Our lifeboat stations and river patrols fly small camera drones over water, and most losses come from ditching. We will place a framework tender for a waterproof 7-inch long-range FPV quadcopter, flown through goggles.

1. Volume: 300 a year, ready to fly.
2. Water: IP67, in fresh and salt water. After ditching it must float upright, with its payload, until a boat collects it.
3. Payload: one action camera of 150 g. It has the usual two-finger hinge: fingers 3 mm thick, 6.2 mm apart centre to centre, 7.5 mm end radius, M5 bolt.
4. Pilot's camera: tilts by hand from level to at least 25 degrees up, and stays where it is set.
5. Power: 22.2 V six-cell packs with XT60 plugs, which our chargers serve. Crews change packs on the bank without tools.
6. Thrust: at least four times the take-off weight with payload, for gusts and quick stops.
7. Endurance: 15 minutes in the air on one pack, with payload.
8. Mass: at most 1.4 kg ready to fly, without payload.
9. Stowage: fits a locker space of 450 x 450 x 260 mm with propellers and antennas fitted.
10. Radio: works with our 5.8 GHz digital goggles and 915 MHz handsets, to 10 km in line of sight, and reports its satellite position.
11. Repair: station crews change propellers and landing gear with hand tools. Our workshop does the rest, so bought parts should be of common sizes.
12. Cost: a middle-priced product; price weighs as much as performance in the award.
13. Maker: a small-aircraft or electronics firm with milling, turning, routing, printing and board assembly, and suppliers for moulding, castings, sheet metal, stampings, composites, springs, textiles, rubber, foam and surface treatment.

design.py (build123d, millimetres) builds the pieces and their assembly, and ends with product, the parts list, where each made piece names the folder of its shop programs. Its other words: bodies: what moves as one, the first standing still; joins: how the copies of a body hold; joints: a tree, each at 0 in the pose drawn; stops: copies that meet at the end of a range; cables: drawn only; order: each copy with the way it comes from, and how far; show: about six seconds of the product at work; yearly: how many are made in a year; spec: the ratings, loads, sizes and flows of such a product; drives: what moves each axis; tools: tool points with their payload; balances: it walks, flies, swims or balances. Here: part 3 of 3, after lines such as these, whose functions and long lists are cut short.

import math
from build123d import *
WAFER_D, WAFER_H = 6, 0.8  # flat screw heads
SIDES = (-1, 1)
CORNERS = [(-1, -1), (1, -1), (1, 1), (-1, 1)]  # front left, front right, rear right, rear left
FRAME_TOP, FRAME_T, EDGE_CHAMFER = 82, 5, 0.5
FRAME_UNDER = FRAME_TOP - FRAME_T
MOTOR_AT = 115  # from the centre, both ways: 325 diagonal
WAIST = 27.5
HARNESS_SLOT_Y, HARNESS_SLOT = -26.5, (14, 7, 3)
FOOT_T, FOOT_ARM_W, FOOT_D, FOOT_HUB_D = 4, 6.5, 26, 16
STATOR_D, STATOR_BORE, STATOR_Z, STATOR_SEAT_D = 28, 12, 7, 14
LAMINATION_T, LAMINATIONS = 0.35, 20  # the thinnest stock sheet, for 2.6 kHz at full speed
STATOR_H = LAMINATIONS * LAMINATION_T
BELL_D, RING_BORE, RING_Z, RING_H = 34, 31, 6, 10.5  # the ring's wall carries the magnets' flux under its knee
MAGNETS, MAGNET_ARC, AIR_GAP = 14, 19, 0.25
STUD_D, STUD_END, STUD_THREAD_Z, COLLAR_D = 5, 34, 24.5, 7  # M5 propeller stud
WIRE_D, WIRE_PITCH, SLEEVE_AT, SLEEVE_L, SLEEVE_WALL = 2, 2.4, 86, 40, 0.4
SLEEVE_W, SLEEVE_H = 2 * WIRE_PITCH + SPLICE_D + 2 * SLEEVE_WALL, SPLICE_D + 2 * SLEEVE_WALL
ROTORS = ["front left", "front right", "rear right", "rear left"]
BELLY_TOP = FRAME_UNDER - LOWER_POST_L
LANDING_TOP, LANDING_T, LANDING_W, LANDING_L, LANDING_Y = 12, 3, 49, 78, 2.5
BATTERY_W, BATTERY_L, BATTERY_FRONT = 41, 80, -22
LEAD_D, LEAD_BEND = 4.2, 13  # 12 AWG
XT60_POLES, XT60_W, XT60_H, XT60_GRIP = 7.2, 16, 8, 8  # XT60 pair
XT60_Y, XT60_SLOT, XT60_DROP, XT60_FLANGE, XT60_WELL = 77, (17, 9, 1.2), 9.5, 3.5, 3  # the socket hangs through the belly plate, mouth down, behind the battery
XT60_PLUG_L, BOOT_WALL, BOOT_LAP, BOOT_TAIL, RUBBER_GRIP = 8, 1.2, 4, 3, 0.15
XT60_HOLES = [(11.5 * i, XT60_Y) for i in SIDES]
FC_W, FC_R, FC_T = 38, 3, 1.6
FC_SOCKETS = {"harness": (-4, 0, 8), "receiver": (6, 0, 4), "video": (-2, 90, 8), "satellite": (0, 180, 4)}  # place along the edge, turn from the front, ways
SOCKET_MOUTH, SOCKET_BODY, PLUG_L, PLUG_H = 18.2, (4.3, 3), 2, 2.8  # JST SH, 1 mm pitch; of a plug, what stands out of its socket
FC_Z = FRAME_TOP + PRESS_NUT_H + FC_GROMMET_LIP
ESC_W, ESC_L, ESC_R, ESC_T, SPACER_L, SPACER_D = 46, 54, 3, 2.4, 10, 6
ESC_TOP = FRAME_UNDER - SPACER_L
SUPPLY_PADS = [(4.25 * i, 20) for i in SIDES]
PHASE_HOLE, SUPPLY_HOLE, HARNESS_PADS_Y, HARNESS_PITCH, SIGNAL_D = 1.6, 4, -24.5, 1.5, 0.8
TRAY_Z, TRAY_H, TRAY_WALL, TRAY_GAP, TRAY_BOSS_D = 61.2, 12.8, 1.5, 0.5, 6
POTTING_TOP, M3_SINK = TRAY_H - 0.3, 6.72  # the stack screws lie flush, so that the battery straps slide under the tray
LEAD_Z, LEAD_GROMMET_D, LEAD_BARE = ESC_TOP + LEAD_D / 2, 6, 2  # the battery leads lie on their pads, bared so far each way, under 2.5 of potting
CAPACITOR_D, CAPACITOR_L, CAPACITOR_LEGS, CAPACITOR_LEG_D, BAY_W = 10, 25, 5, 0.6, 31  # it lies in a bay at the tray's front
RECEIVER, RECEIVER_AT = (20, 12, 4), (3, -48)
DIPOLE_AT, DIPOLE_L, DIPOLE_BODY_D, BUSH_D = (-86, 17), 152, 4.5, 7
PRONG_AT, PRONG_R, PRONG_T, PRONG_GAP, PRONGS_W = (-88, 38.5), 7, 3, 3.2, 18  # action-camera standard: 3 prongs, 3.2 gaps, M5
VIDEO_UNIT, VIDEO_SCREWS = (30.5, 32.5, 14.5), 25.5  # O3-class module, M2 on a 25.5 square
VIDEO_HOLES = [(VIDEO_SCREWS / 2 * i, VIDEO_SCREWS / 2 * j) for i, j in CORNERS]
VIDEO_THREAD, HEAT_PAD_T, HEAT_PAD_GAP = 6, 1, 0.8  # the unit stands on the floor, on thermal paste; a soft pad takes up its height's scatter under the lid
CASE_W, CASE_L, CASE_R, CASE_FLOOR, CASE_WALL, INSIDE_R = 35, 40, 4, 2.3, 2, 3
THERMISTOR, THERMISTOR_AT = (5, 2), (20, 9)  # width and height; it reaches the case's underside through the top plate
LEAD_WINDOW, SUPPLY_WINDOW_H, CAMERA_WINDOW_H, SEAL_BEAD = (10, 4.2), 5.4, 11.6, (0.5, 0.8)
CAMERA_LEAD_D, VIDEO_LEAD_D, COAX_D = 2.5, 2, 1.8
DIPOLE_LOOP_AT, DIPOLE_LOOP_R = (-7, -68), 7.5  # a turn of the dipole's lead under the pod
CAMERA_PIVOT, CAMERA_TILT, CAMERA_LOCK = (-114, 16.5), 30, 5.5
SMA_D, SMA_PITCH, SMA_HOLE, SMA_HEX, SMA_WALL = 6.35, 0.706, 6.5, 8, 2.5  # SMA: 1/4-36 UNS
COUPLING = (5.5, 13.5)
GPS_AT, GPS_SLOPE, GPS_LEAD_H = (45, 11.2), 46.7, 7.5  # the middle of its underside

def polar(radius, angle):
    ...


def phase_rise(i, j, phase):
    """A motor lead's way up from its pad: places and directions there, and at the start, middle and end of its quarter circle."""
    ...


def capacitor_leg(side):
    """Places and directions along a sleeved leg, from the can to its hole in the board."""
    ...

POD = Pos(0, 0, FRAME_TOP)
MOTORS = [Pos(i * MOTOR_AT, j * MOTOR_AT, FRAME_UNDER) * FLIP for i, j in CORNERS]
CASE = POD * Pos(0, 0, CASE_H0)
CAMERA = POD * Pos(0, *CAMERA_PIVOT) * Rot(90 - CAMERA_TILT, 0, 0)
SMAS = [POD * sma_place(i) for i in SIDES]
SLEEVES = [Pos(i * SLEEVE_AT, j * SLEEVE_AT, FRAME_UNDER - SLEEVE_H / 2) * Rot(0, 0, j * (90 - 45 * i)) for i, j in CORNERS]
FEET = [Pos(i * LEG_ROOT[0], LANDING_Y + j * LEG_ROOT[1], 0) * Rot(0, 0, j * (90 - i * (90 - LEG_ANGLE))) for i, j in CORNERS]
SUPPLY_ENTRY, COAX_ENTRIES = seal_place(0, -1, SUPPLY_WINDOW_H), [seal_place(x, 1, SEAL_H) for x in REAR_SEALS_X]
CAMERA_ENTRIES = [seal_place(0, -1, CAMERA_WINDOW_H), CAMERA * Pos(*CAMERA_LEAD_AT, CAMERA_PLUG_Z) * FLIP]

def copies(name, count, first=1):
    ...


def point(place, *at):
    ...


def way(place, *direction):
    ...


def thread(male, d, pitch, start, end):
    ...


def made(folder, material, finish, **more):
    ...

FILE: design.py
def bought(name, material, finish, grams, **more):
    return {"bought": name, "material": material, "finish": finish, "grams": grams, **more}


def stainless(name):
    return {"bought": name, "material": "stainless steel 304", "finish": "stainless steel"}


def wafer_head(d, length, grams):
    return bought(f"stainless wafer-head socket screw M{d:g} x {length}, head {WAFER_D} x {WAFER_H}", "stainless steel 304", "stainless steel", grams,
                  threads=[thread(True, d, {2.5: 0.45, 3: 0.5}[d], (0, 0, 0), (0, 0, -length))])


def poured(names):
    return {"put": names, "in_place": "poured"}


def put(names, direction, travel):
    return {"put": [names] if isinstance(names, str) else names, "from": list(direction), "travel": travel}


UP, DOWN, LEFT, RIGHT, FRONT, REAR = (0, 0, 1), (0, 0, -1), (-1, 0, 0), (1, 0, 0), (0, -1, 0), (0, 1, 0)
PHENOLIC, CARBON = "phenolic laminate", "carbon fibre epoxy laminate"
PRINTED = "PETG"
BLADE_PLASTIC = "PA6-GF30"  # fills the thin trailing edge, which smoked polycarbonate does not
CARBON_LOOK, GREEN, BLACK = "#26272b plastic", "#22c463 plastic", "black anodised"
ANTENNA = "5.8 GHz circular antenna, SMA, 150 long"
BEARING = "BEARING 684"
SEALANT = "neutral-cure silicone sealant, non-slump, peeled off to change a lead"
SIGNAL_PLUGS = {"Harness plug-1": FRONT, "Serial plug-1": FRONT, "Video plug-1": RIGHT, "Serial plug-2": REAR}
PROPELLERS = ["Propeller CW-1", "Propeller CCW-1", "Propeller CW-2", "Propeller CCW-2"]

pieces = {
    "Frame": made("frame", CARBON, CARBON_LOOK),  # thin glass plies outside, and varnish on edges and in holes, keep water and aluminium off the carbon
    "Top plate": made("top_plate", PHENOLIC, CARBON_LOOK),
    "Belly plate": made("belly_plate", PHENOLIC, CARBON_LOOK),
    "Landing plate": made("landing_plate", CARBON, CARBON_LOOK),
    "Side plate": made("side_plate", PHENOLIC, CARBON_LOOK),
    "Upper standoff": made("upper_standoff", "aluminium 6061-T6", "#d8102c anodised"),
    "Lower standoff": made("lower_standoff", "aluminium 6061-T6", "#d8102c anodised"),
    "Cross standoff": made("cross_standoff", "aluminium 6061-T6", "aluminium"),
    "Nose block": made("nose_block", "aluminium 6061-T6", BLACK),
    "Motor base": made("motor_base", "aluminium 6061-T6", BLACK),
    "Lamination": made("lamination", "electrical steel M270-35A", "#7fae5a paint"),
    "Bell cap": made("bell_cap", "aluminium 6061-T6", "#34353b anodised"),
    "Flux ring": made("flux_ring", "stainless steel 430", "#34353b paint"),
    "Motor shaft": made("motor_shaft", "stainless steel 303", "stainless steel"),
    "Propeller CW": made("propeller_cw", BLADE_PLASTIC, "#a9a7b6 plastic"),
    "Propeller CCW": made("propeller_ccw", BLADE_PLASTIC, "#a9a7b6 plastic"),
    "Float": made("float", "foam", "#35c4f4 plastic"),
    "Float strap": made("float_strap", "fabric", "black fabric"),  # both straps are hook-and-loop webbing
    "Battery strap": made("battery_strap", "fabric", "black fabric"),
    "Buckle": made("buckle", "stainless spring steel 301", "stainless steel"),
    "Foot": made("foot", PRINTED, "#1fae62 plastic"),
    "Battery pad": made("battery_pad", "foam", "dark grey rubber"),
    "Grip sheet": made("grip_sheet", "rubber", "black rubber"),
    "Video case": made("video_case", "aluminium 6061-T6", BLACK),
    "Finned lid": made("finned_lid", "aluminium 6061-T6", BLACK),
    "Port cover": made("port_cover", PHENOLIC, CARBON_LOOK),
    "Camera housing": made("camera_housing", "aluminium 6061-T6", BLACK),
    "Camera back": made("camera_back", "aluminium 6061-T6", BLACK),
    "Action mount": made("action_mount", PRINTED, GREEN),
    "Left guard": made("left_guard", PRINTED, GREEN),
    "Right guard": made("right_guard", PRINTED, GREEN),
    "Dipole bush": made("dipole_bush", PRINTED, "#35b9a0 plastic"),
    "Antenna holder": made("antenna_holder", PRINTED, "#2cc08a plastic"),
    "Tail mount": made("tail_mount", PRINTED, "black plastic"),
    "Controller tray": made("controller_tray", "aluminium 6061-T6", BLACK),
    "Speed controller": made("speed_controller", "FR4", "black"),
    "Flight controller": made("flight_controller", "FR4", "black"),

    "Winding": bought("enamelled copper wire 0.55, class 200, wound on 12 teeth for 1300 KV, 25.2 V 45 A", "copper", "copper", 9),
    "Stator coat": bought("insulating epoxy resin coating for stator stacks, class H, 0.2 thick", "resin", "#7fae5a paint", 0.3),
    "Magnet": bought(f"neodymium arc magnet N52SH, R{STATOR_D / 2 + AIR_GAP:g} x R{RING_BORE / 2:g} x {STATOR_H:g}, {MAGNET_ARC} deg", "neodymium", "nickel", 0.32),
    "Bearing outer ring": stainless(BEARING),
    "Bearing inner ring": stainless(BEARING),
    "Shaft O-ring": {"bought": "ORING 4x1", "material": "rubber NBR", "finish": "black rubber"},
    "Wire sleeve": bought("heat-shrink sleeve 6.4, glue-lined, 40 long", "rubber", "black rubber", 0.4),
    "Splice sleeve": bought("heat-shrink sleeve 3.2, glue-lined, 600 V, 12 long", "rubber", "black rubber", 0.05),
    "Lid gasket": bought("silicone O-ring 41 x 1, 50 Shore A", "silicone", "dark grey rubber", 0.12),
    "Port gasket": bought("silicone O-ring 14 x 1, 50 Shore A", "silicone", "dark grey rubber", 0.04),
    "Floor O-ring": {"bought": "ORING 2x1", "material": "silicone", "finish": "dark grey rubber"},
    "Lid washer": {"bought": "NYLON M2", "material": "PA6", "finish": "black plastic"},
    "Test washer": bought("hard EPDM sealing washer M3, 6 x 1.2", "rubber EPDM", "black rubber", 0.03),
    "Heat pad": bought("soft thermal gap pad, 6 W/m K, 1 thick, die-cut", "silicone", "grey rubber", 2.7),
    "Thermistor": bought("potted 10 kilohm thermistor, 5 across, 2 high, with sealed two-wire lead", "resin", "black plastic", 0.3),
    "Thermal pad": bought("putty-soft insulating thermal gap pad, 6 W/m K, 2 thick, die-cut", "silicone", "grey rubber", 2.4),
    "Potting": bought("thermally conductive silicone potting compound, self-priming", "silicone", "black rubber", 27),
    "Board potting": bought("clear soft polyurethane potting compound", "rubber", "clear", 7),
    "Vent patch": bought("self-adhesive ePTFE vent, 6 across, IP67", "plastic", "white plastic", 0.01),
    "USB cap": bought("silicone sealing plug for USB-C", "silicone", "black rubber", 0.15),
    **{name: bought(f"JST SH plug, {ways} ways, 1 A a way", "PA6", "white plastic", 0.1) for name, ways in (("Harness plug", 8), ("Video plug", 8), ("Serial plug", 4))},
    "Harness grommet": bought("oblong rubber grommet for a 14 x 7 slot", "rubber", "black rubber", 0.3),
    "Lead grommet": bought("silicone wire grommet for a 6 mm hole, 12 AWG lead", "silicone", "black rubber", 0.07),
    "Capacitor": bought("low-ESR electrolytic capacitor 1000 uF 35 V, 10 x 25", "aluminium", "black plastic", 3.2),
    "Receiver": bought("ExpressLRS receiver 915 MHz, 5 V, sealed in its sleeve", "plastic", "grey plastic", 2),
    "Dipole": bought("T dipole antenna 915 MHz, 152 long, with coaxial lead", "plastic", "black plastic", 3.5),
    "Satellite receiver": bought("potted GNSS receiver 28 x 20 x 8, 5 V", "plastic", "#77708f plastic", 7),
    "Video unit": bought("digital 4K video transmitter module, 5.8 GHz, 12 V 14 W", "aluminium", "grey anodised", 28,
                         threads=[thread(False, 2, 0.4, (x, y, z), (x, y, z + VIDEO_THREAD)) for x, y in VIDEO_HOLES for z in (0, VIDEO_UNIT[2] - VIDEO_THREAD)]),
    "Supply plug": bought("JST SH plug, 6 ways, 1 A a way", "PA6", "white plastic", 0.1),
    "Camera plug": bought("keyed plug of the camera's micro-coaxial lead", "PA6", "black plastic", 0.1),
    "Coax plug": bought("straight MMCX plug on the RG178 lead", "brass", "gold", 0.3),
    "Camera module": bought("4K camera module with 155 deg lens", "plastic", "#0c0d10 plastic", 8.3),
    "Camera window": bought("coated domed glass window, 11.6 across", "glass", "#1b2733 glass", 0.4),
    "SMA socket": bought("SMA bulkhead socket with sealed RG178 lead", "brass", "gold", 3, threads=[thread(True, SMA_D, SMA_PITCH, (0, 0, -1), (0, 0, 9))]),
    "SMA nut": bought("SMA panel nut 1/4-36", "brass", "gold", 0.4, threads=[thread(False, SMA_D, SMA_PITCH, (0, 0, 0), (0, 0, 2))]),
    "Antenna coupling": bought(ANTENNA, "brass", "gold", 2.5, threads=[thread(False, SMA_D, SMA_PITCH, (0, 0, COUPLING[0]), (0, 0, 9))]),
    "Antenna stem": bought(ANTENNA, "plastic", "black plastic", 4),
    "Antenna cap": bought(ANTENNA, "plastic", "#f2182e plastic", 2),
    "Battery": bought("sealed lithium polymer battery pack 6S, 22.2 V, 1.8 Ah, 100 C, with a capped balance lead", "plastic", "#c9c9d0 plastic", 280),
    "Battery socket": bought("XT60 socket with mounting ears, 60 A, 120 A peak", "PA6", "black plastic", 5,
                             threads=[thread(False, 2.5, 0.45, (x, 0, 0), (x, 0, XT60_FLANGE)) for x, _ in XT60_HOLES]),
    "Battery plug": bought("XT60 plug, 60 A, 120 A peak", "PA6", "black plastic", 4),
    "Socket seal": bought("soft polyurethane potting compound", "rubber", "black rubber", 0.3),
    "Plug boot": bought("chloroprene sealing boot for an XT60 plug", "rubber", "black rubber", 1.5),
    "Board grommet": bought("silicone damping grommet M3 for a 4 mm hole, 1.6 board", "silicone", "#a565e0 plastic", 0.12),
    "Pod grommet": bought("silicone damping grommet M3 for a 4 mm hole, 1.5 plate", "silicone", "#a565e0 plastic", 0.12),
    "Nose damper": bought("silicone damping grommet for a 6 mm hole, 5 plate, bore 4", "silicone", "#a565e0 plastic", 0.3),
    "Damper sleeve": bought("stainless round spacer M3 x 10, plain, outside 4", "stainless steel 304", "stainless steel", 0.4),
    "Nose washer": stainless("ISO7089 M3"),
    **{name: bought(SEALANT, "silicone", "black rubber", grams) for name, grams in (("Supply lead seal", 0.12), ("Camera lead seal", 0.12), ("Coax seal", 0.04))},
    "Stack spacer": bought("aluminium round spacer M3 x 10, plain, outside 6", "aluminium", "plain aluminium", 0.55),
    "Press nut": stainless("CLINCH M3"),
    "Shaft washer": stainless("ISO7089 M2.5"),
    "Wave washer": bought("light stainless wave spring washer 2.2 x 5, 40 N/mm, free height 0.9, fitted 0.5", "stainless spring steel 301", "stainless steel", 0.02),
    "Tail spacer": bought("nylon spacer, bore 3.2, outside 6.4, 3.2 long", "PA6", "black plastic", 0.1),
    "Propeller nut": {"bought": "ISO7040 M5", "material": "stainless steel 304", "finish": "blackened steel"},
    "Stack nut": stainless("ISO4032 M3"),
    "Tail nut": {"bought": "ISO10511 M3", "material": "stainless steel 304", "finish": "blackened steel"},
    "Prong nut": {"bought": "ISO4032 M5", "material": "stainless steel 304", "finish": "blackened steel"},
    "Stack screw": stainless("ISO10642 M3x30"),
    "Prong bolt": stainless("ISO10642 M5x20"),
    "Holder screw": stainless("TAPPING 2.9x13"),
    "Lid screw": {"bought": "ISO4762 M2x8", "material": "stainless steel 304", "finish": "blackened steel"},
    "Cover screw": wafer_head(2.5, 6, 0.35),
    "Lug screw": wafer_head(3, 6, 0.45),
    "Pod screw": wafer_head(3, 10, 0.6),
    "Test screw": wafer_head(3, 3, 0.3),
    **{name: stainless(f"ISO4762 M2x{length}") for name, length in (("Camera screw", 5), ("Block screw", 6), ("Case screw", 8))},
    **{name: stainless(f"ISO7380 M2.5x{length}") for name, length in (("Shaft screw", 6), ("Socket screw", 6), ("Guard screw", 8))},
    **{name: stainless(f"ISO7380 M3x{length}") for name, length in (("Motor screw", 8), ("Belly screw", 8), ("Upper standoff screw", 8), ("Lower standoff screw", 12),
                                                                    ("Nose screw", 16), ("Tail screw", 12), ("Tail bolt", 20))},
}
pieces["Motor shaft"]["threads"] = [thread(True, STUD_D, 0.8, (0, 0, STUD_THREAD_Z), (0, 0, STUD_END))]

bodies = {"frame": ["Frame-1"], "camera": ["Camera housing-1", "Camera module-1", "Camera window-1", "Camera back-1", "Camera plug-2", "Camera lead seal-2", *copies("Camera screw", 4), *copies("Wave washer", 4)]}
joints = [{"name": "camera tilt", "type": "hinge", "on": "frame", "moves": "camera", "at": point(CAMERA, 0, 0, 0), "axis": RIGHT, "range": [0, CAMERA_TILT],
           "holds_by": ["Wave washer-3", "Side plate-2"]}]  # four wave washers keep the tilt that a finger sets; their screws set the friction, and are then locked
joins, drives, order = [], [], []
locked = [(name, "Nose block-1") for name in copies("Nose screw", 2)] + [(name, "Video case-1") for name in copies("Cover screw", 3) + ["Test screw-1"]]
for n, (name, motor, propeller) in enumerate(zip(ROTORS, MOTORS, PROPELLERS), 1):
    stack, magnets = copies("Lamination", LAMINATIONS, LAMINATIONS * (n - 1) + 1), copies("Magnet", MAGNETS, MAGNETS * (n - 1) + 1)
    outer_rings, inner_rings = copies("Bearing outer ring", 2, 2 * n - 1), copies("Bearing inner ring", 2, 2 * n - 1)
    bodies[f"{name} rotor"] = [f"{piece}-{n}" for piece in ("Motor shaft", "Bell cap", "Flux ring", "Shaft O-ring", "Shaft washer", "Shaft screw", "Propeller nut")] + [propeller] + magnets + inner_rings
    joints.append({"name": f"{name} rotor", "type": "hinge", "on": "frame", "moves": f"{name} rotor", "at": point(motor, 0, 0, 0), "axis": UP})
    drives.append({"joint": f"{name} rotor", "by": [f"Winding-{n}", f"Flux ring-{n}"], "rated": 0.17, "peak": 0.26, "speed": 22000 * 6})
    joins += [[sheet, f"Motor base-{n}", "glue"] for sheet in stack] + [[piece, f"Flux ring-{n}", "glue"] for piece in magnets]
    joins += [[piece, f"Motor base-{n}", "press"] for piece in outer_rings]
    joins += [[piece, f"Motor shaft-{n}", "press"] for piece in inner_rings]  # a push fit, so that the bell pulls out once its screw is off
    joins += [[f"Stator coat-{n}", stack[-1], "glue"], [f"Winding-{n}", f"Stator coat-{n}", "tie"]]  # cured on the whole stack, and wound round its teeth
    splices = copies("Splice sleeve", 3, 3 * n - 2)
    joins += [[piece, f"Wire sleeve-{n}", "glue"] for piece in splices]
    joins += [[f"Bell cap-{n}", f"Motor shaft-{n}", "press"], [f"Bell cap-{n}", f"Flux ring-{n}", "press"], [f"Bell cap-{n}", f"Flux ring-{n}", "glue"],
              [f"Wire sleeve-{n}", "Frame-1", "glue"], [f"Press nut-{n}", "Frame-1", "press"], [f"Foot-{n}", "Landing plate-1", "snap"]]
    locked += [(f"Shaft screw-{n}", f"Motor shaft-{n}"), (f"Pod screw-{n}", f"Upper standoff-{n}"), (f"Stack nut-{n}", f"Stack screw-{n}"), (f"Lid screw-{n}", "Video unit-1"), (f"Case screw-{n}", "Video unit-1")]
    locked += [(screw_name, f"Motor base-{n}") for screw_name in copies("Motor screw", 4, 4 * n - 3)] + [(f"Camera screw-{n}", "Camera housing-1")]
    order += [
        {"group": f"bell {n}", "steps": [{"put": [f"Bell cap-{n}"]}, put(f"Motor shaft-{n}", UP, 22), put(f"Flux ring-{n}", UP, 20), put(magnets, UP, 14)]},  # then balanced with putty
        {"group": f"splices {n}", "steps": [{"put": splices}, put(f"Wire sleeve-{n}", way(SLEEVES[n - 1], 1, 0, 0), SLEEVE_L + 2)]},
        {"group": f"motor {n}", "steps": [
            {"put": [f"Motor base-{n}"]}, *[put(sheet, DOWN, 10) for sheet in stack], poured([f"Stator coat-{n}"]), {"put": [f"Winding-{n}"], "in_place": "wound"},
            put([outer_rings[1], inner_rings[1]], DOWN, 8), put(f"@bell {n}", DOWN, 18),  # a sleeve through the open foot backs the inner ring
            put([outer_rings[0], inner_rings[0]], UP, 10),  # a hollow punch drives both rings; the nest bears the foot and the shaft's stud
            put(f"Shaft O-ring-{n}", UP, 6), put(f"Shaft washer-{n}", UP, 6), put(f"Shaft screw-{n}", UP, 12)]}]

joins += [[a, b, "glue"] for a, b in locked]  # removable thread lock, wherever a screw turns, shakes or bears on rubber

joins += [[a, b, how] for a, b, how in (
    ("Board potting-1", "Flight controller-1", "glue"), ("Vent patch-1", "Board potting-1", "glue"), ("USB cap-1", "Board potting-1", "press"),
    ("Harness grommet-1", "Frame-1", "glue"), ("Socket seal-1", "Battery socket-1", "glue"), ("Plug boot-1", "Battery plug-1", "glue"), ("Prong nut-1", "Action mount-1", "glue"),
    ("Potting-1", "Controller tray-1", "glue"), ("Capacitor-1", "Potting-1", "glue"), ("Receiver-1", "Frame-1", "glue"), ("Satellite receiver-1", "Antenna holder-1", "glue"),
    ("Battery pad-1", "Belly plate-1", "glue"), ("Grip sheet-1", "Battery pad-1", "glue"), ("Thermistor-1", "Video case-1", "glue"),
    ("Battery plug-1", "Battery socket-1", "press"),  # its greased contacts grip, and it pulls out by hand
    ("Camera module-1", "Camera housing-1", "glue"), ("Camera window-1", "Camera module-1", "glue"), ("Camera back-1", "Camera housing-1", "glue"),
    ("Supply lead seal-1", "Video case-1", "glue"), ("Camera lead seal-1", "Video case-1", "glue"), ("Camera lead seal-2", "Camera back-1", "glue"),
    ("Coax seal-1", "Video case-1", "glue"), ("Coax seal-2", "Video case-1", "glue"), ("Camera plug-2", "Camera module-1", "press"))]
joins += [[plug, "Video unit-1", "press"] for plug in ("Supply plug-1", "Camera plug-1", *copies("Coax plug", 2))]
joins += [[name, "Controller tray-1", "press"] for name in copies("Lead grommet", 2)]
joins += [[plug, "Board potting-1", "glue"] for plug in SIGNAL_PLUGS]  # each plug grips in its socket, and is sealed in with peelable sealant
joins += [[f"Dipole bush-{n}", other, "glue"] for n in (1, 2) for other in (f"Side plate-{n}", "Dipole-1")]  # rigid bushes cannot grip as soft ones do
# each strap is sewn to its buckle, drawn tight through it and closed by hook and loop
joins += [[f"Float strap-{n}", other, "tie"] for n in range(1, 5) for other in ("Frame-1", f"Float-{(n + 1) // 2}")]
joins += [[f"Battery strap-{n}", other, "tie"] for n in (1, 2) for other in ("Belly plate-1", "Battery-1", "Landing plate-1")]
joins += [[webbing, ring_name, "tie"] for webbing, ring_name in zip(copies("Float strap", 4) + copies("Battery strap", 2), copies("Buckle", 6))]

order += [
    {"group": "camera", "steps": [{"put": ["Camera housing-1"]}, put("Camera module-1", way(CAMERA, 0, 0, -1), 24), put("Camera window-1", way(CAMERA, 0, 0, 1), 6), put("Camera back-1", way(CAMERA, 0, 0, -1), 6),
                                  put("Camera plug-2", way(CAMERA, 0, 0, -1), 10), poured(["Camera lead seal-2"])]},
    {"group": "pod", "steps": [
        {"put": ["Top plate-1"]}, put(copies("Pod grommet", 4), UP, 8), put("Video case-1", UP, 10),
        put(copies("Floor O-ring", 4), UP, 22), put("Video unit-1", UP, 22), put(copies("Case screw", 4), DOWN, 12), put("Thermistor-1", DOWN, 6),
        put(["Supply plug-1", "Camera plug-1"], FRONT, 22), poured(["Supply lead seal-1", "Camera lead seal-1"]),
        put(["Heat pad-1", "Lid gasket-1"], UP, 8), put("Finned lid-1", UP, 8), put(copies("Lid washer", 4), UP, 6), put(copies("Lid screw", 4), UP, 14),
        put("Port gasket-1", RIGHT, 10), put("Port cover-1", RIGHT, 10), put(copies("Cover screw", 3), RIGHT, 12), put("Test washer-1", LEFT, 14), put("Test screw-1", LEFT, 14),
        put("Side plate-1", LEFT, 18), put(copies("Lug screw", 2), LEFT, 18), put("Nose block-1", RIGHT, 10), put(copies("Block screw", 2), LEFT, 10),
        put("Left guard-1", LEFT, 10), put(copies("Cross standoff", 3), RIGHT, 10), put(copies("Guard screw", 3), LEFT, 12), put("Action mount-1", RIGHT, 30),
        put("Side plate-2", RIGHT, 18), put(copies("Lug screw", 2, 3) + copies("Block screw", 2, 3), RIGHT, 18), put("Right guard-1", RIGHT, 10), put(copies("Guard screw", 3, 4), RIGHT, 12),
        put("Prong nut-1", RIGHT, 12), put("Prong bolt-1", LEFT, 30),
        put("@camera", FRONT, 25), put(copies("Wave washer", 2), LEFT, 6), put(copies("Camera screw", 2), LEFT, 10), put(copies("Wave washer", 2, 3), RIGHT, 6), put(copies("Camera screw", 2, 3), RIGHT, 10),
        put("Dipole bush-1", LEFT, 10), put("Dipole-1", RIGHT, 100), put("Dipole bush-2", RIGHT, 70)]},  # the dipole's lead goes in beside it, through the side plate's open hole
    {"group": "antenna holder", "steps": [
        {"put": ["Antenna holder-1"]}, put("Satellite receiver-1", RIGHT, 32),
        *[step for n, place in enumerate(SMAS, 1) for step in (put(f"SMA socket-{n}", way(place, 0, 0, -1), 50), put(f"SMA nut-{n}", way(place, 0, 0, 1), 12))]]},
    {"group": "speed controller", "steps": [
        {"put": ["Controller tray-1"]}, put(copies("Lead grommet", 2), REAR, 6), put(copies("Thermal pad", 2), UP, 14), put(["Speed controller-1", "Capacitor-1"], UP, 14), put(copies("Stack spacer", 4), UP, 12), poured(["Potting-1"])]},
    {"group": "battery plug", "steps": [{"put": ["Battery plug-1"]}, put("Plug boot-1", DOWN, 16)]},
    {"group": "flight controller", "steps": [
        {"put": ["Flight controller-1"]}, poured(["Board potting-1"]), put("Vent patch-1", UP, 4), put("USB cap-1", LEFT, 8), put(copies("Board grommet", 4), DOWN, 8)]},
    {"group": "belly", "steps": [
        {"put": ["Belly plate-1"]}, put("Battery socket-1", UP, 14), put(copies("Socket screw", 2), DOWN, 10), poured(["Socket seal-1"]), put("Battery pad-1", DOWN, 10),
        put("Tail mount-1", UP, 12), put(copies("Tail screw", 2), UP, 16), put(copies("Tail nut", 2), DOWN, 10), put(copies("Tail spacer", 2), REAR, 10),
        put("Tail bolt-1", LEFT, 24), put("Tail nut-3", RIGHT, 20)]},
    {"group": "landing gear", "steps": [{"put": ["Landing plate-1"]}, *[put(f"Foot-{n}", way(place, 1, 0, 0), 24) for n, place in enumerate(FEET, 1)]]},
    *[{"group": f"antenna {n}", "steps": [{"put": [f"Antenna coupling-{n}", f"Antenna stem-{n}", f"Antenna cap-{n}"]}]} for n in (1, 2)],

    {"put": ["Frame-1"]}, put(copies("Press nut", 4) + ["Harness grommet-1"], UP, 8),
    *[step for n in range(1, 5) for step in (put(f"@motor {n}", DOWN, 10), put(copies("Motor screw", 4, 4 * n - 3), UP, 12))],
    put(copies("Upper standoff", 4), UP, 6), put(copies("Upper standoff screw", 4), DOWN, 14),
    put("@antenna holder", UP, 10), put(copies("Holder screw", 2), DOWN, 16),
    put("@speed controller", DOWN, 10), put(copies("Stack screw", 4), DOWN, 34), *[put(f"@splices {n}", DOWN, 18) for n in range(1, 5)],
    put("@flight controller", UP, 14), put(copies("Stack nut", 4), UP, 8), *[put(plug, side, 4) for plug, side in SIGNAL_PLUGS.items() if plug != "Video plug-1"], put(["Receiver-1"] + copies("Nose damper", 2), UP, 12),
    put(copies("Damper sleeve", 2), UP, 12),
    put(copies("Lower standoff", 4), DOWN, 20), put(copies("Lower standoff screw", 4), UP, 14),
    {"put": ["@pod"], "path": [[0, -14, 0], [0, 0, 45]]}, put(copies("Coax plug", 2), REAR, 7),  # the pod comes down ahead of its place, and slides back onto the plugs of the holder's short leads
    put(copies("Pod screw", 4), UP, 34), put(copies("Nose washer", 2), DOWN, 6), put(copies("Nose screw", 2), DOWN, 20), put("Video plug-1", RIGHT, 4), poured(copies("Coax seal", 2)),
    put("@belly", DOWN, 20), put(copies("Belly screw", 4), DOWN, 14), put("Grip sheet-1", DOWN, 6),
    *[put(f"@antenna {n}", way(place, 0, 0, 1), 10) for n, place in enumerate(SMAS, 1)],
    put("Battery-1", DOWN, 10), put("@landing gear", DOWN, 10), {"put": copies("Battery strap", 2), "in_place": "threaded"},
    put(copies("Float", 2), UP, 10), {"put": copies("Float strap", 4), "in_place": "threaded"}, {"put": copies("Buckle", 6), "in_place": "threaded"},
    put(PROPELLERS, DOWN, 16), put(copies("Propeller nut", 4), DOWN, 10), put("@battery plug", DOWN, 12),
]


def lead(d, finish, *stops):
    """A cable on the frame through (place, direction) pairs; a third item names another body."""
    return {"d": d, "finish": finish, "through": [[body[0] if body else "frame", [round(v, 2) for v in at], [round(v, 3) for v in direction]] for at, direction, *body in stops]}


def motor_lead(i, j, phase):
    """From a pad of the speed controller, under the arm and through its sleeve, to the winding."""
    out, z = (i * 0.707, j * 0.707, 0), FRAME_UNDER - SLEEVE_H / 2
    aside = (1 - phase) * WIRE_PITCH / math.sqrt(2)
    arm = lambda along, height=z: (i * (along + aside), j * (along - aside), height)
    along_waist = [((i * (WAIST + 3 - 1.8 * phase), j * (18 + 1.4 * phase), z), (i * 0.55, j * 0.83, 0))] if phase < 2 else []
    return lead(WIRE_D, "black rubber", *phase_rise(i, j, phase), *along_waist, (arm((50, 50, 43)[phase]), out), (arm(SLEEVE_AT - 15), out), (arm(SLEEVE_AT + 15), out),
                (arm(MOTOR_AT - 7.5, FRAME_UNDER - FOOT_T - 0.3), (i * 0.6, j * 0.6, -0.5)))


def entry(place, *more):
    """A lead's end at its plug, and its way out through the seal."""
    return [(point(place, 0, 0, z), way(place, 0, 0, 1), *more) for z in (0, CASE_WALL + SEAL_BEAD[1])]


def backward(stops):
    return [(at, [-v for v in direction], *body) for at, direction, *body in reversed(stops)]


# Supply rails
#   VBAT  22.2 V (25.2 full), 108 A peak, from the battery through the XT60 pair: speed controller, with 1000 uF and a 26 V suppressor;
#         under 1 A on to the flight controller, behind a 3 A fuse
#   12 V  1.2 A over two contacts of 1 A, from a 36 V, 3 A step-down on the flight controller: video unit, and through it the camera
#   5 V   0.4 A, from a second such step-down or from USB, each behind a diode of its own: receiver, satellite receiver
#   3.3 V 0.6 A, linear on the flight controller: processor, gyro, barometer, log memory
# Loads and inputs
#   four motors: channels 1 to 4 of the speed controller, three 18 AWG leads each. The peak torque is 35 A in the winding, for moments.
#     Each channel has its own 1 milliohm shunt, on which its driver cuts every pulse at 50 A; it stops a motor whose back-EMF is lost for 0.2 s
#   throttle signals, current and telemetry: eight-wire harness through the frame's slot
#   receiver: UART 4, four-wire lead; its dipole by a coaxial lead. Its arming switch and failsafe stop the motors
#   satellite receiver: UART 3, four-wire lead;  video unit: UART 2, six-wire lead;  video antennas: two coaxial leads
#   thermistor under the video case: analogue input, on the last two ways of the video plug. While the motors stand still, the processor keeps the
#     video unit idle, and switches the 12 V step-down off if the case is too hot to touch
#   hard stop: the XT60 plug, which pulls down and out behind the battery, under the propellers. The flight pack has no fuse or cut-off, which would drop the craft:
#     the flight controller reads the sum of the four shunts, holds it to 108 A and calls for a landing at 3.4 V a cell; the pack is taken off to charge on a balancing charger
SOCKET_Z, FC_EDGE, POTTING_Z = FC_Z + FC_T + 1.5, SOCKET_MOUTH + PLUG_L, TRAY_Z + POTTING_TOP
CUP_Z, PLUG_Z, PACK_LEAD_Z = BELLY_TOP + XT60_FLANGE - XT60_WELL, BELLY_TOP - XT60_DROP - XT60_PLUG_L, LANDING_TOP + LEAD_D
UART_COLOURS = ["red", "black", "yellow", "white"]
cables = [motor_lead(i, j, phase) for i, j in CORNERS for phase in range(3)]
for (x, y), side, colour in zip(SUPPLY_PADS, SIDES, ("black rubber", "red rubber")):
    pole = side * XT60_POLES / 2
    cables += [lead(LEAD_D, colour, ((x, y, LEAD_Z), REAR), ((x, ESC_L / 2 + 4, LEAD_Z), REAR), ((pole, XT60_Y - LEAD_BEND, CUP_Z + LEAD_BARE + LEAD_BEND), REAR),
                    *[((pole, XT60_Y, z), DOWN) for z in (CUP_Z + LEAD_BARE, CUP_Z)]),
               lead(LEAD_D, colour, ((pole, XT60_Y, PLUG_Z), DOWN), ((pole, XT60_Y, PACK_LEAD_Z + LEAD_BEND), DOWN), ((pole, XT60_Y - LEAD_BEND, PACK_LEAD_Z), FRONT),
                    ((pole, BATTERY_FRONT + BATTERY_L, PACK_LEAD_Z), FRONT)),
               lead(CAPACITOR_LEG_D, colour, *capacitor_leg(side))]
cables += [
    *[lead(SIGNAL_D, f"{colour} rubber", ((FC_SOCKETS["harness"][0] + k - 3.5, -FC_EDGE, SOCKET_Z), FRONT), ((1.1 * (k - 3.5), HARNESS_SLOT_Y, FRAME_TOP), DOWN),
           *[((HARNESS_PITCH * (k - 3.5), HARNESS_PADS_Y, z), DOWN) for z in (POTTING_Z, ESC_TOP)]) for k, colour in enumerate(["red", "black"] + 4 * ["white"] + 2 * ["yellow"])],
    *[lead(SIGNAL_D, f"{colour} rubber", ((FC_SOCKETS["receiver"][0] + k - 1.5, -FC_EDGE, SOCKET_Z), FRONT), ((FC_SOCKETS["receiver"][0] + k - 1.5, RECEIVER_AT[1] + RECEIVER[1] / 2, FRAME_TOP + 2), FRONT))
      for k, colour in enumerate(UART_COLOURS)],
    *[lead(SIGNAL_D, f"{colour} rubber", ((FC_SOCKETS["satellite"][0] + 1.5 - k, FC_EDGE, SOCKET_Z), REAR), ((1.5 - k, 48.5, FRAME_TOP + GPS_LEAD_H), REAR)) for k, colour in enumerate(UART_COLOURS)],
    lead(VIDEO_LEAD_D, "red rubber", ((FC_EDGE, FC_SOCKETS["video"][0], SOCKET_Z), RIGHT), ((26.5, -11, SOCKET_Z), FRONT), ((15, -34, 90.5), (-0.55, -0.83, 0)), ((2, -50, 89.5), (-0.4, -0.9, 0)),
         ((-2, -57, 95.5), UP), ((-2, -50, 101.4), REAR), *backward(entry(SUPPLY_ENTRY))),
    lead(1, "black rubber", ((FC_EDGE, FC_SOCKETS["video"][0] + 3, SOCKET_Z), RIGHT), ((23.2, 5, 90.6), (-0.1, 0.86, 0.5)),
         (point(CASE, *THERMISTOR_AT, -THERMISTOR[1]), (-0.5, 0.2, 0.84))),
    lead(CAMERA_LEAD_D, "black rubber", *entry(CAMERA_ENTRIES[1], "camera"), ((3, DIPOLE_AT[0], FRAME_TOP + 12.4), (0.19, 0.96, -0.19)), ((10, -67, FRAME_TOP + 2), REAR), ((5, -46, 101), (-0.2, 0.93, 0.31)),
         *backward(entry(CAMERA_ENTRIES[0]))),  # its bight pays out as the camera tilts
    lead(1.2, "black rubber", ((-5, DIPOLE_AT[0] + DIPOLE_BODY_D / 2, FRAME_TOP + DIPOLE_AT[1]), REAR),
         *[(Vector(*DIPOLE_LOOP_AT, FRAME_TOP + h) + Vector(polar(DIPOLE_LOOP_R, 90 * k)), (*polar(1, 90 * k + 90), 0)) for k, h in enumerate((10, 7, 4, 2, 2))],
         ((-5, RECEIVER_AT[1] - RECEIVER[1] / 2, FRAME_TOP + 2), REAR)),  # its loop lets the pod lift off
    *[lead(COAX_D, "black rubber", *entry(seal), (point(place, 0, 0, -9), way(place, 0, 0, 1))) for seal, place in zip(COAX_ENTRIES, SMAS)],
]


def spin(turns):
    return {f"{name} rotor": 360 * turns * hand for name, hand in zip(ROTORS, (-1, 1, -1, 1))}


product = {
    "name": "Waterproof 7-inch long-range FPV quadcopter",
    "yearly": 300,
    "pieces": pieces,
    "bodies": bodies,
    "joins": joins,
    "joints": joints,
    "stops": [{"joint": "camera tilt", "at": end, "between": ["Camera screw-4", "Side plate-2"]} for end in (0, CAMERA_TILT)],
    "drives": drives,
    "tools": [{"on": "Action mount-1", "at": point(POD, 0, *PRONG_AT), "payload_kg": 0.15}],  # an action camera, which is not sold with it, hinges on these prongs
    "balances": True,
    "cables": cables,
    "order": order,
    "show": [{"move": {"camera tilt": CAMERA_TILT}, "seconds": 0.8}, {"move": {"camera tilt": 0}, "seconds": 0.8},
             {"move": spin(1), "seconds": 1.4}, {"move": spin(9), "seconds": 3.5, "steady": True}],
    "spec": {"grams": 1230,
             "volts": 22.2, "ip": 67},
}
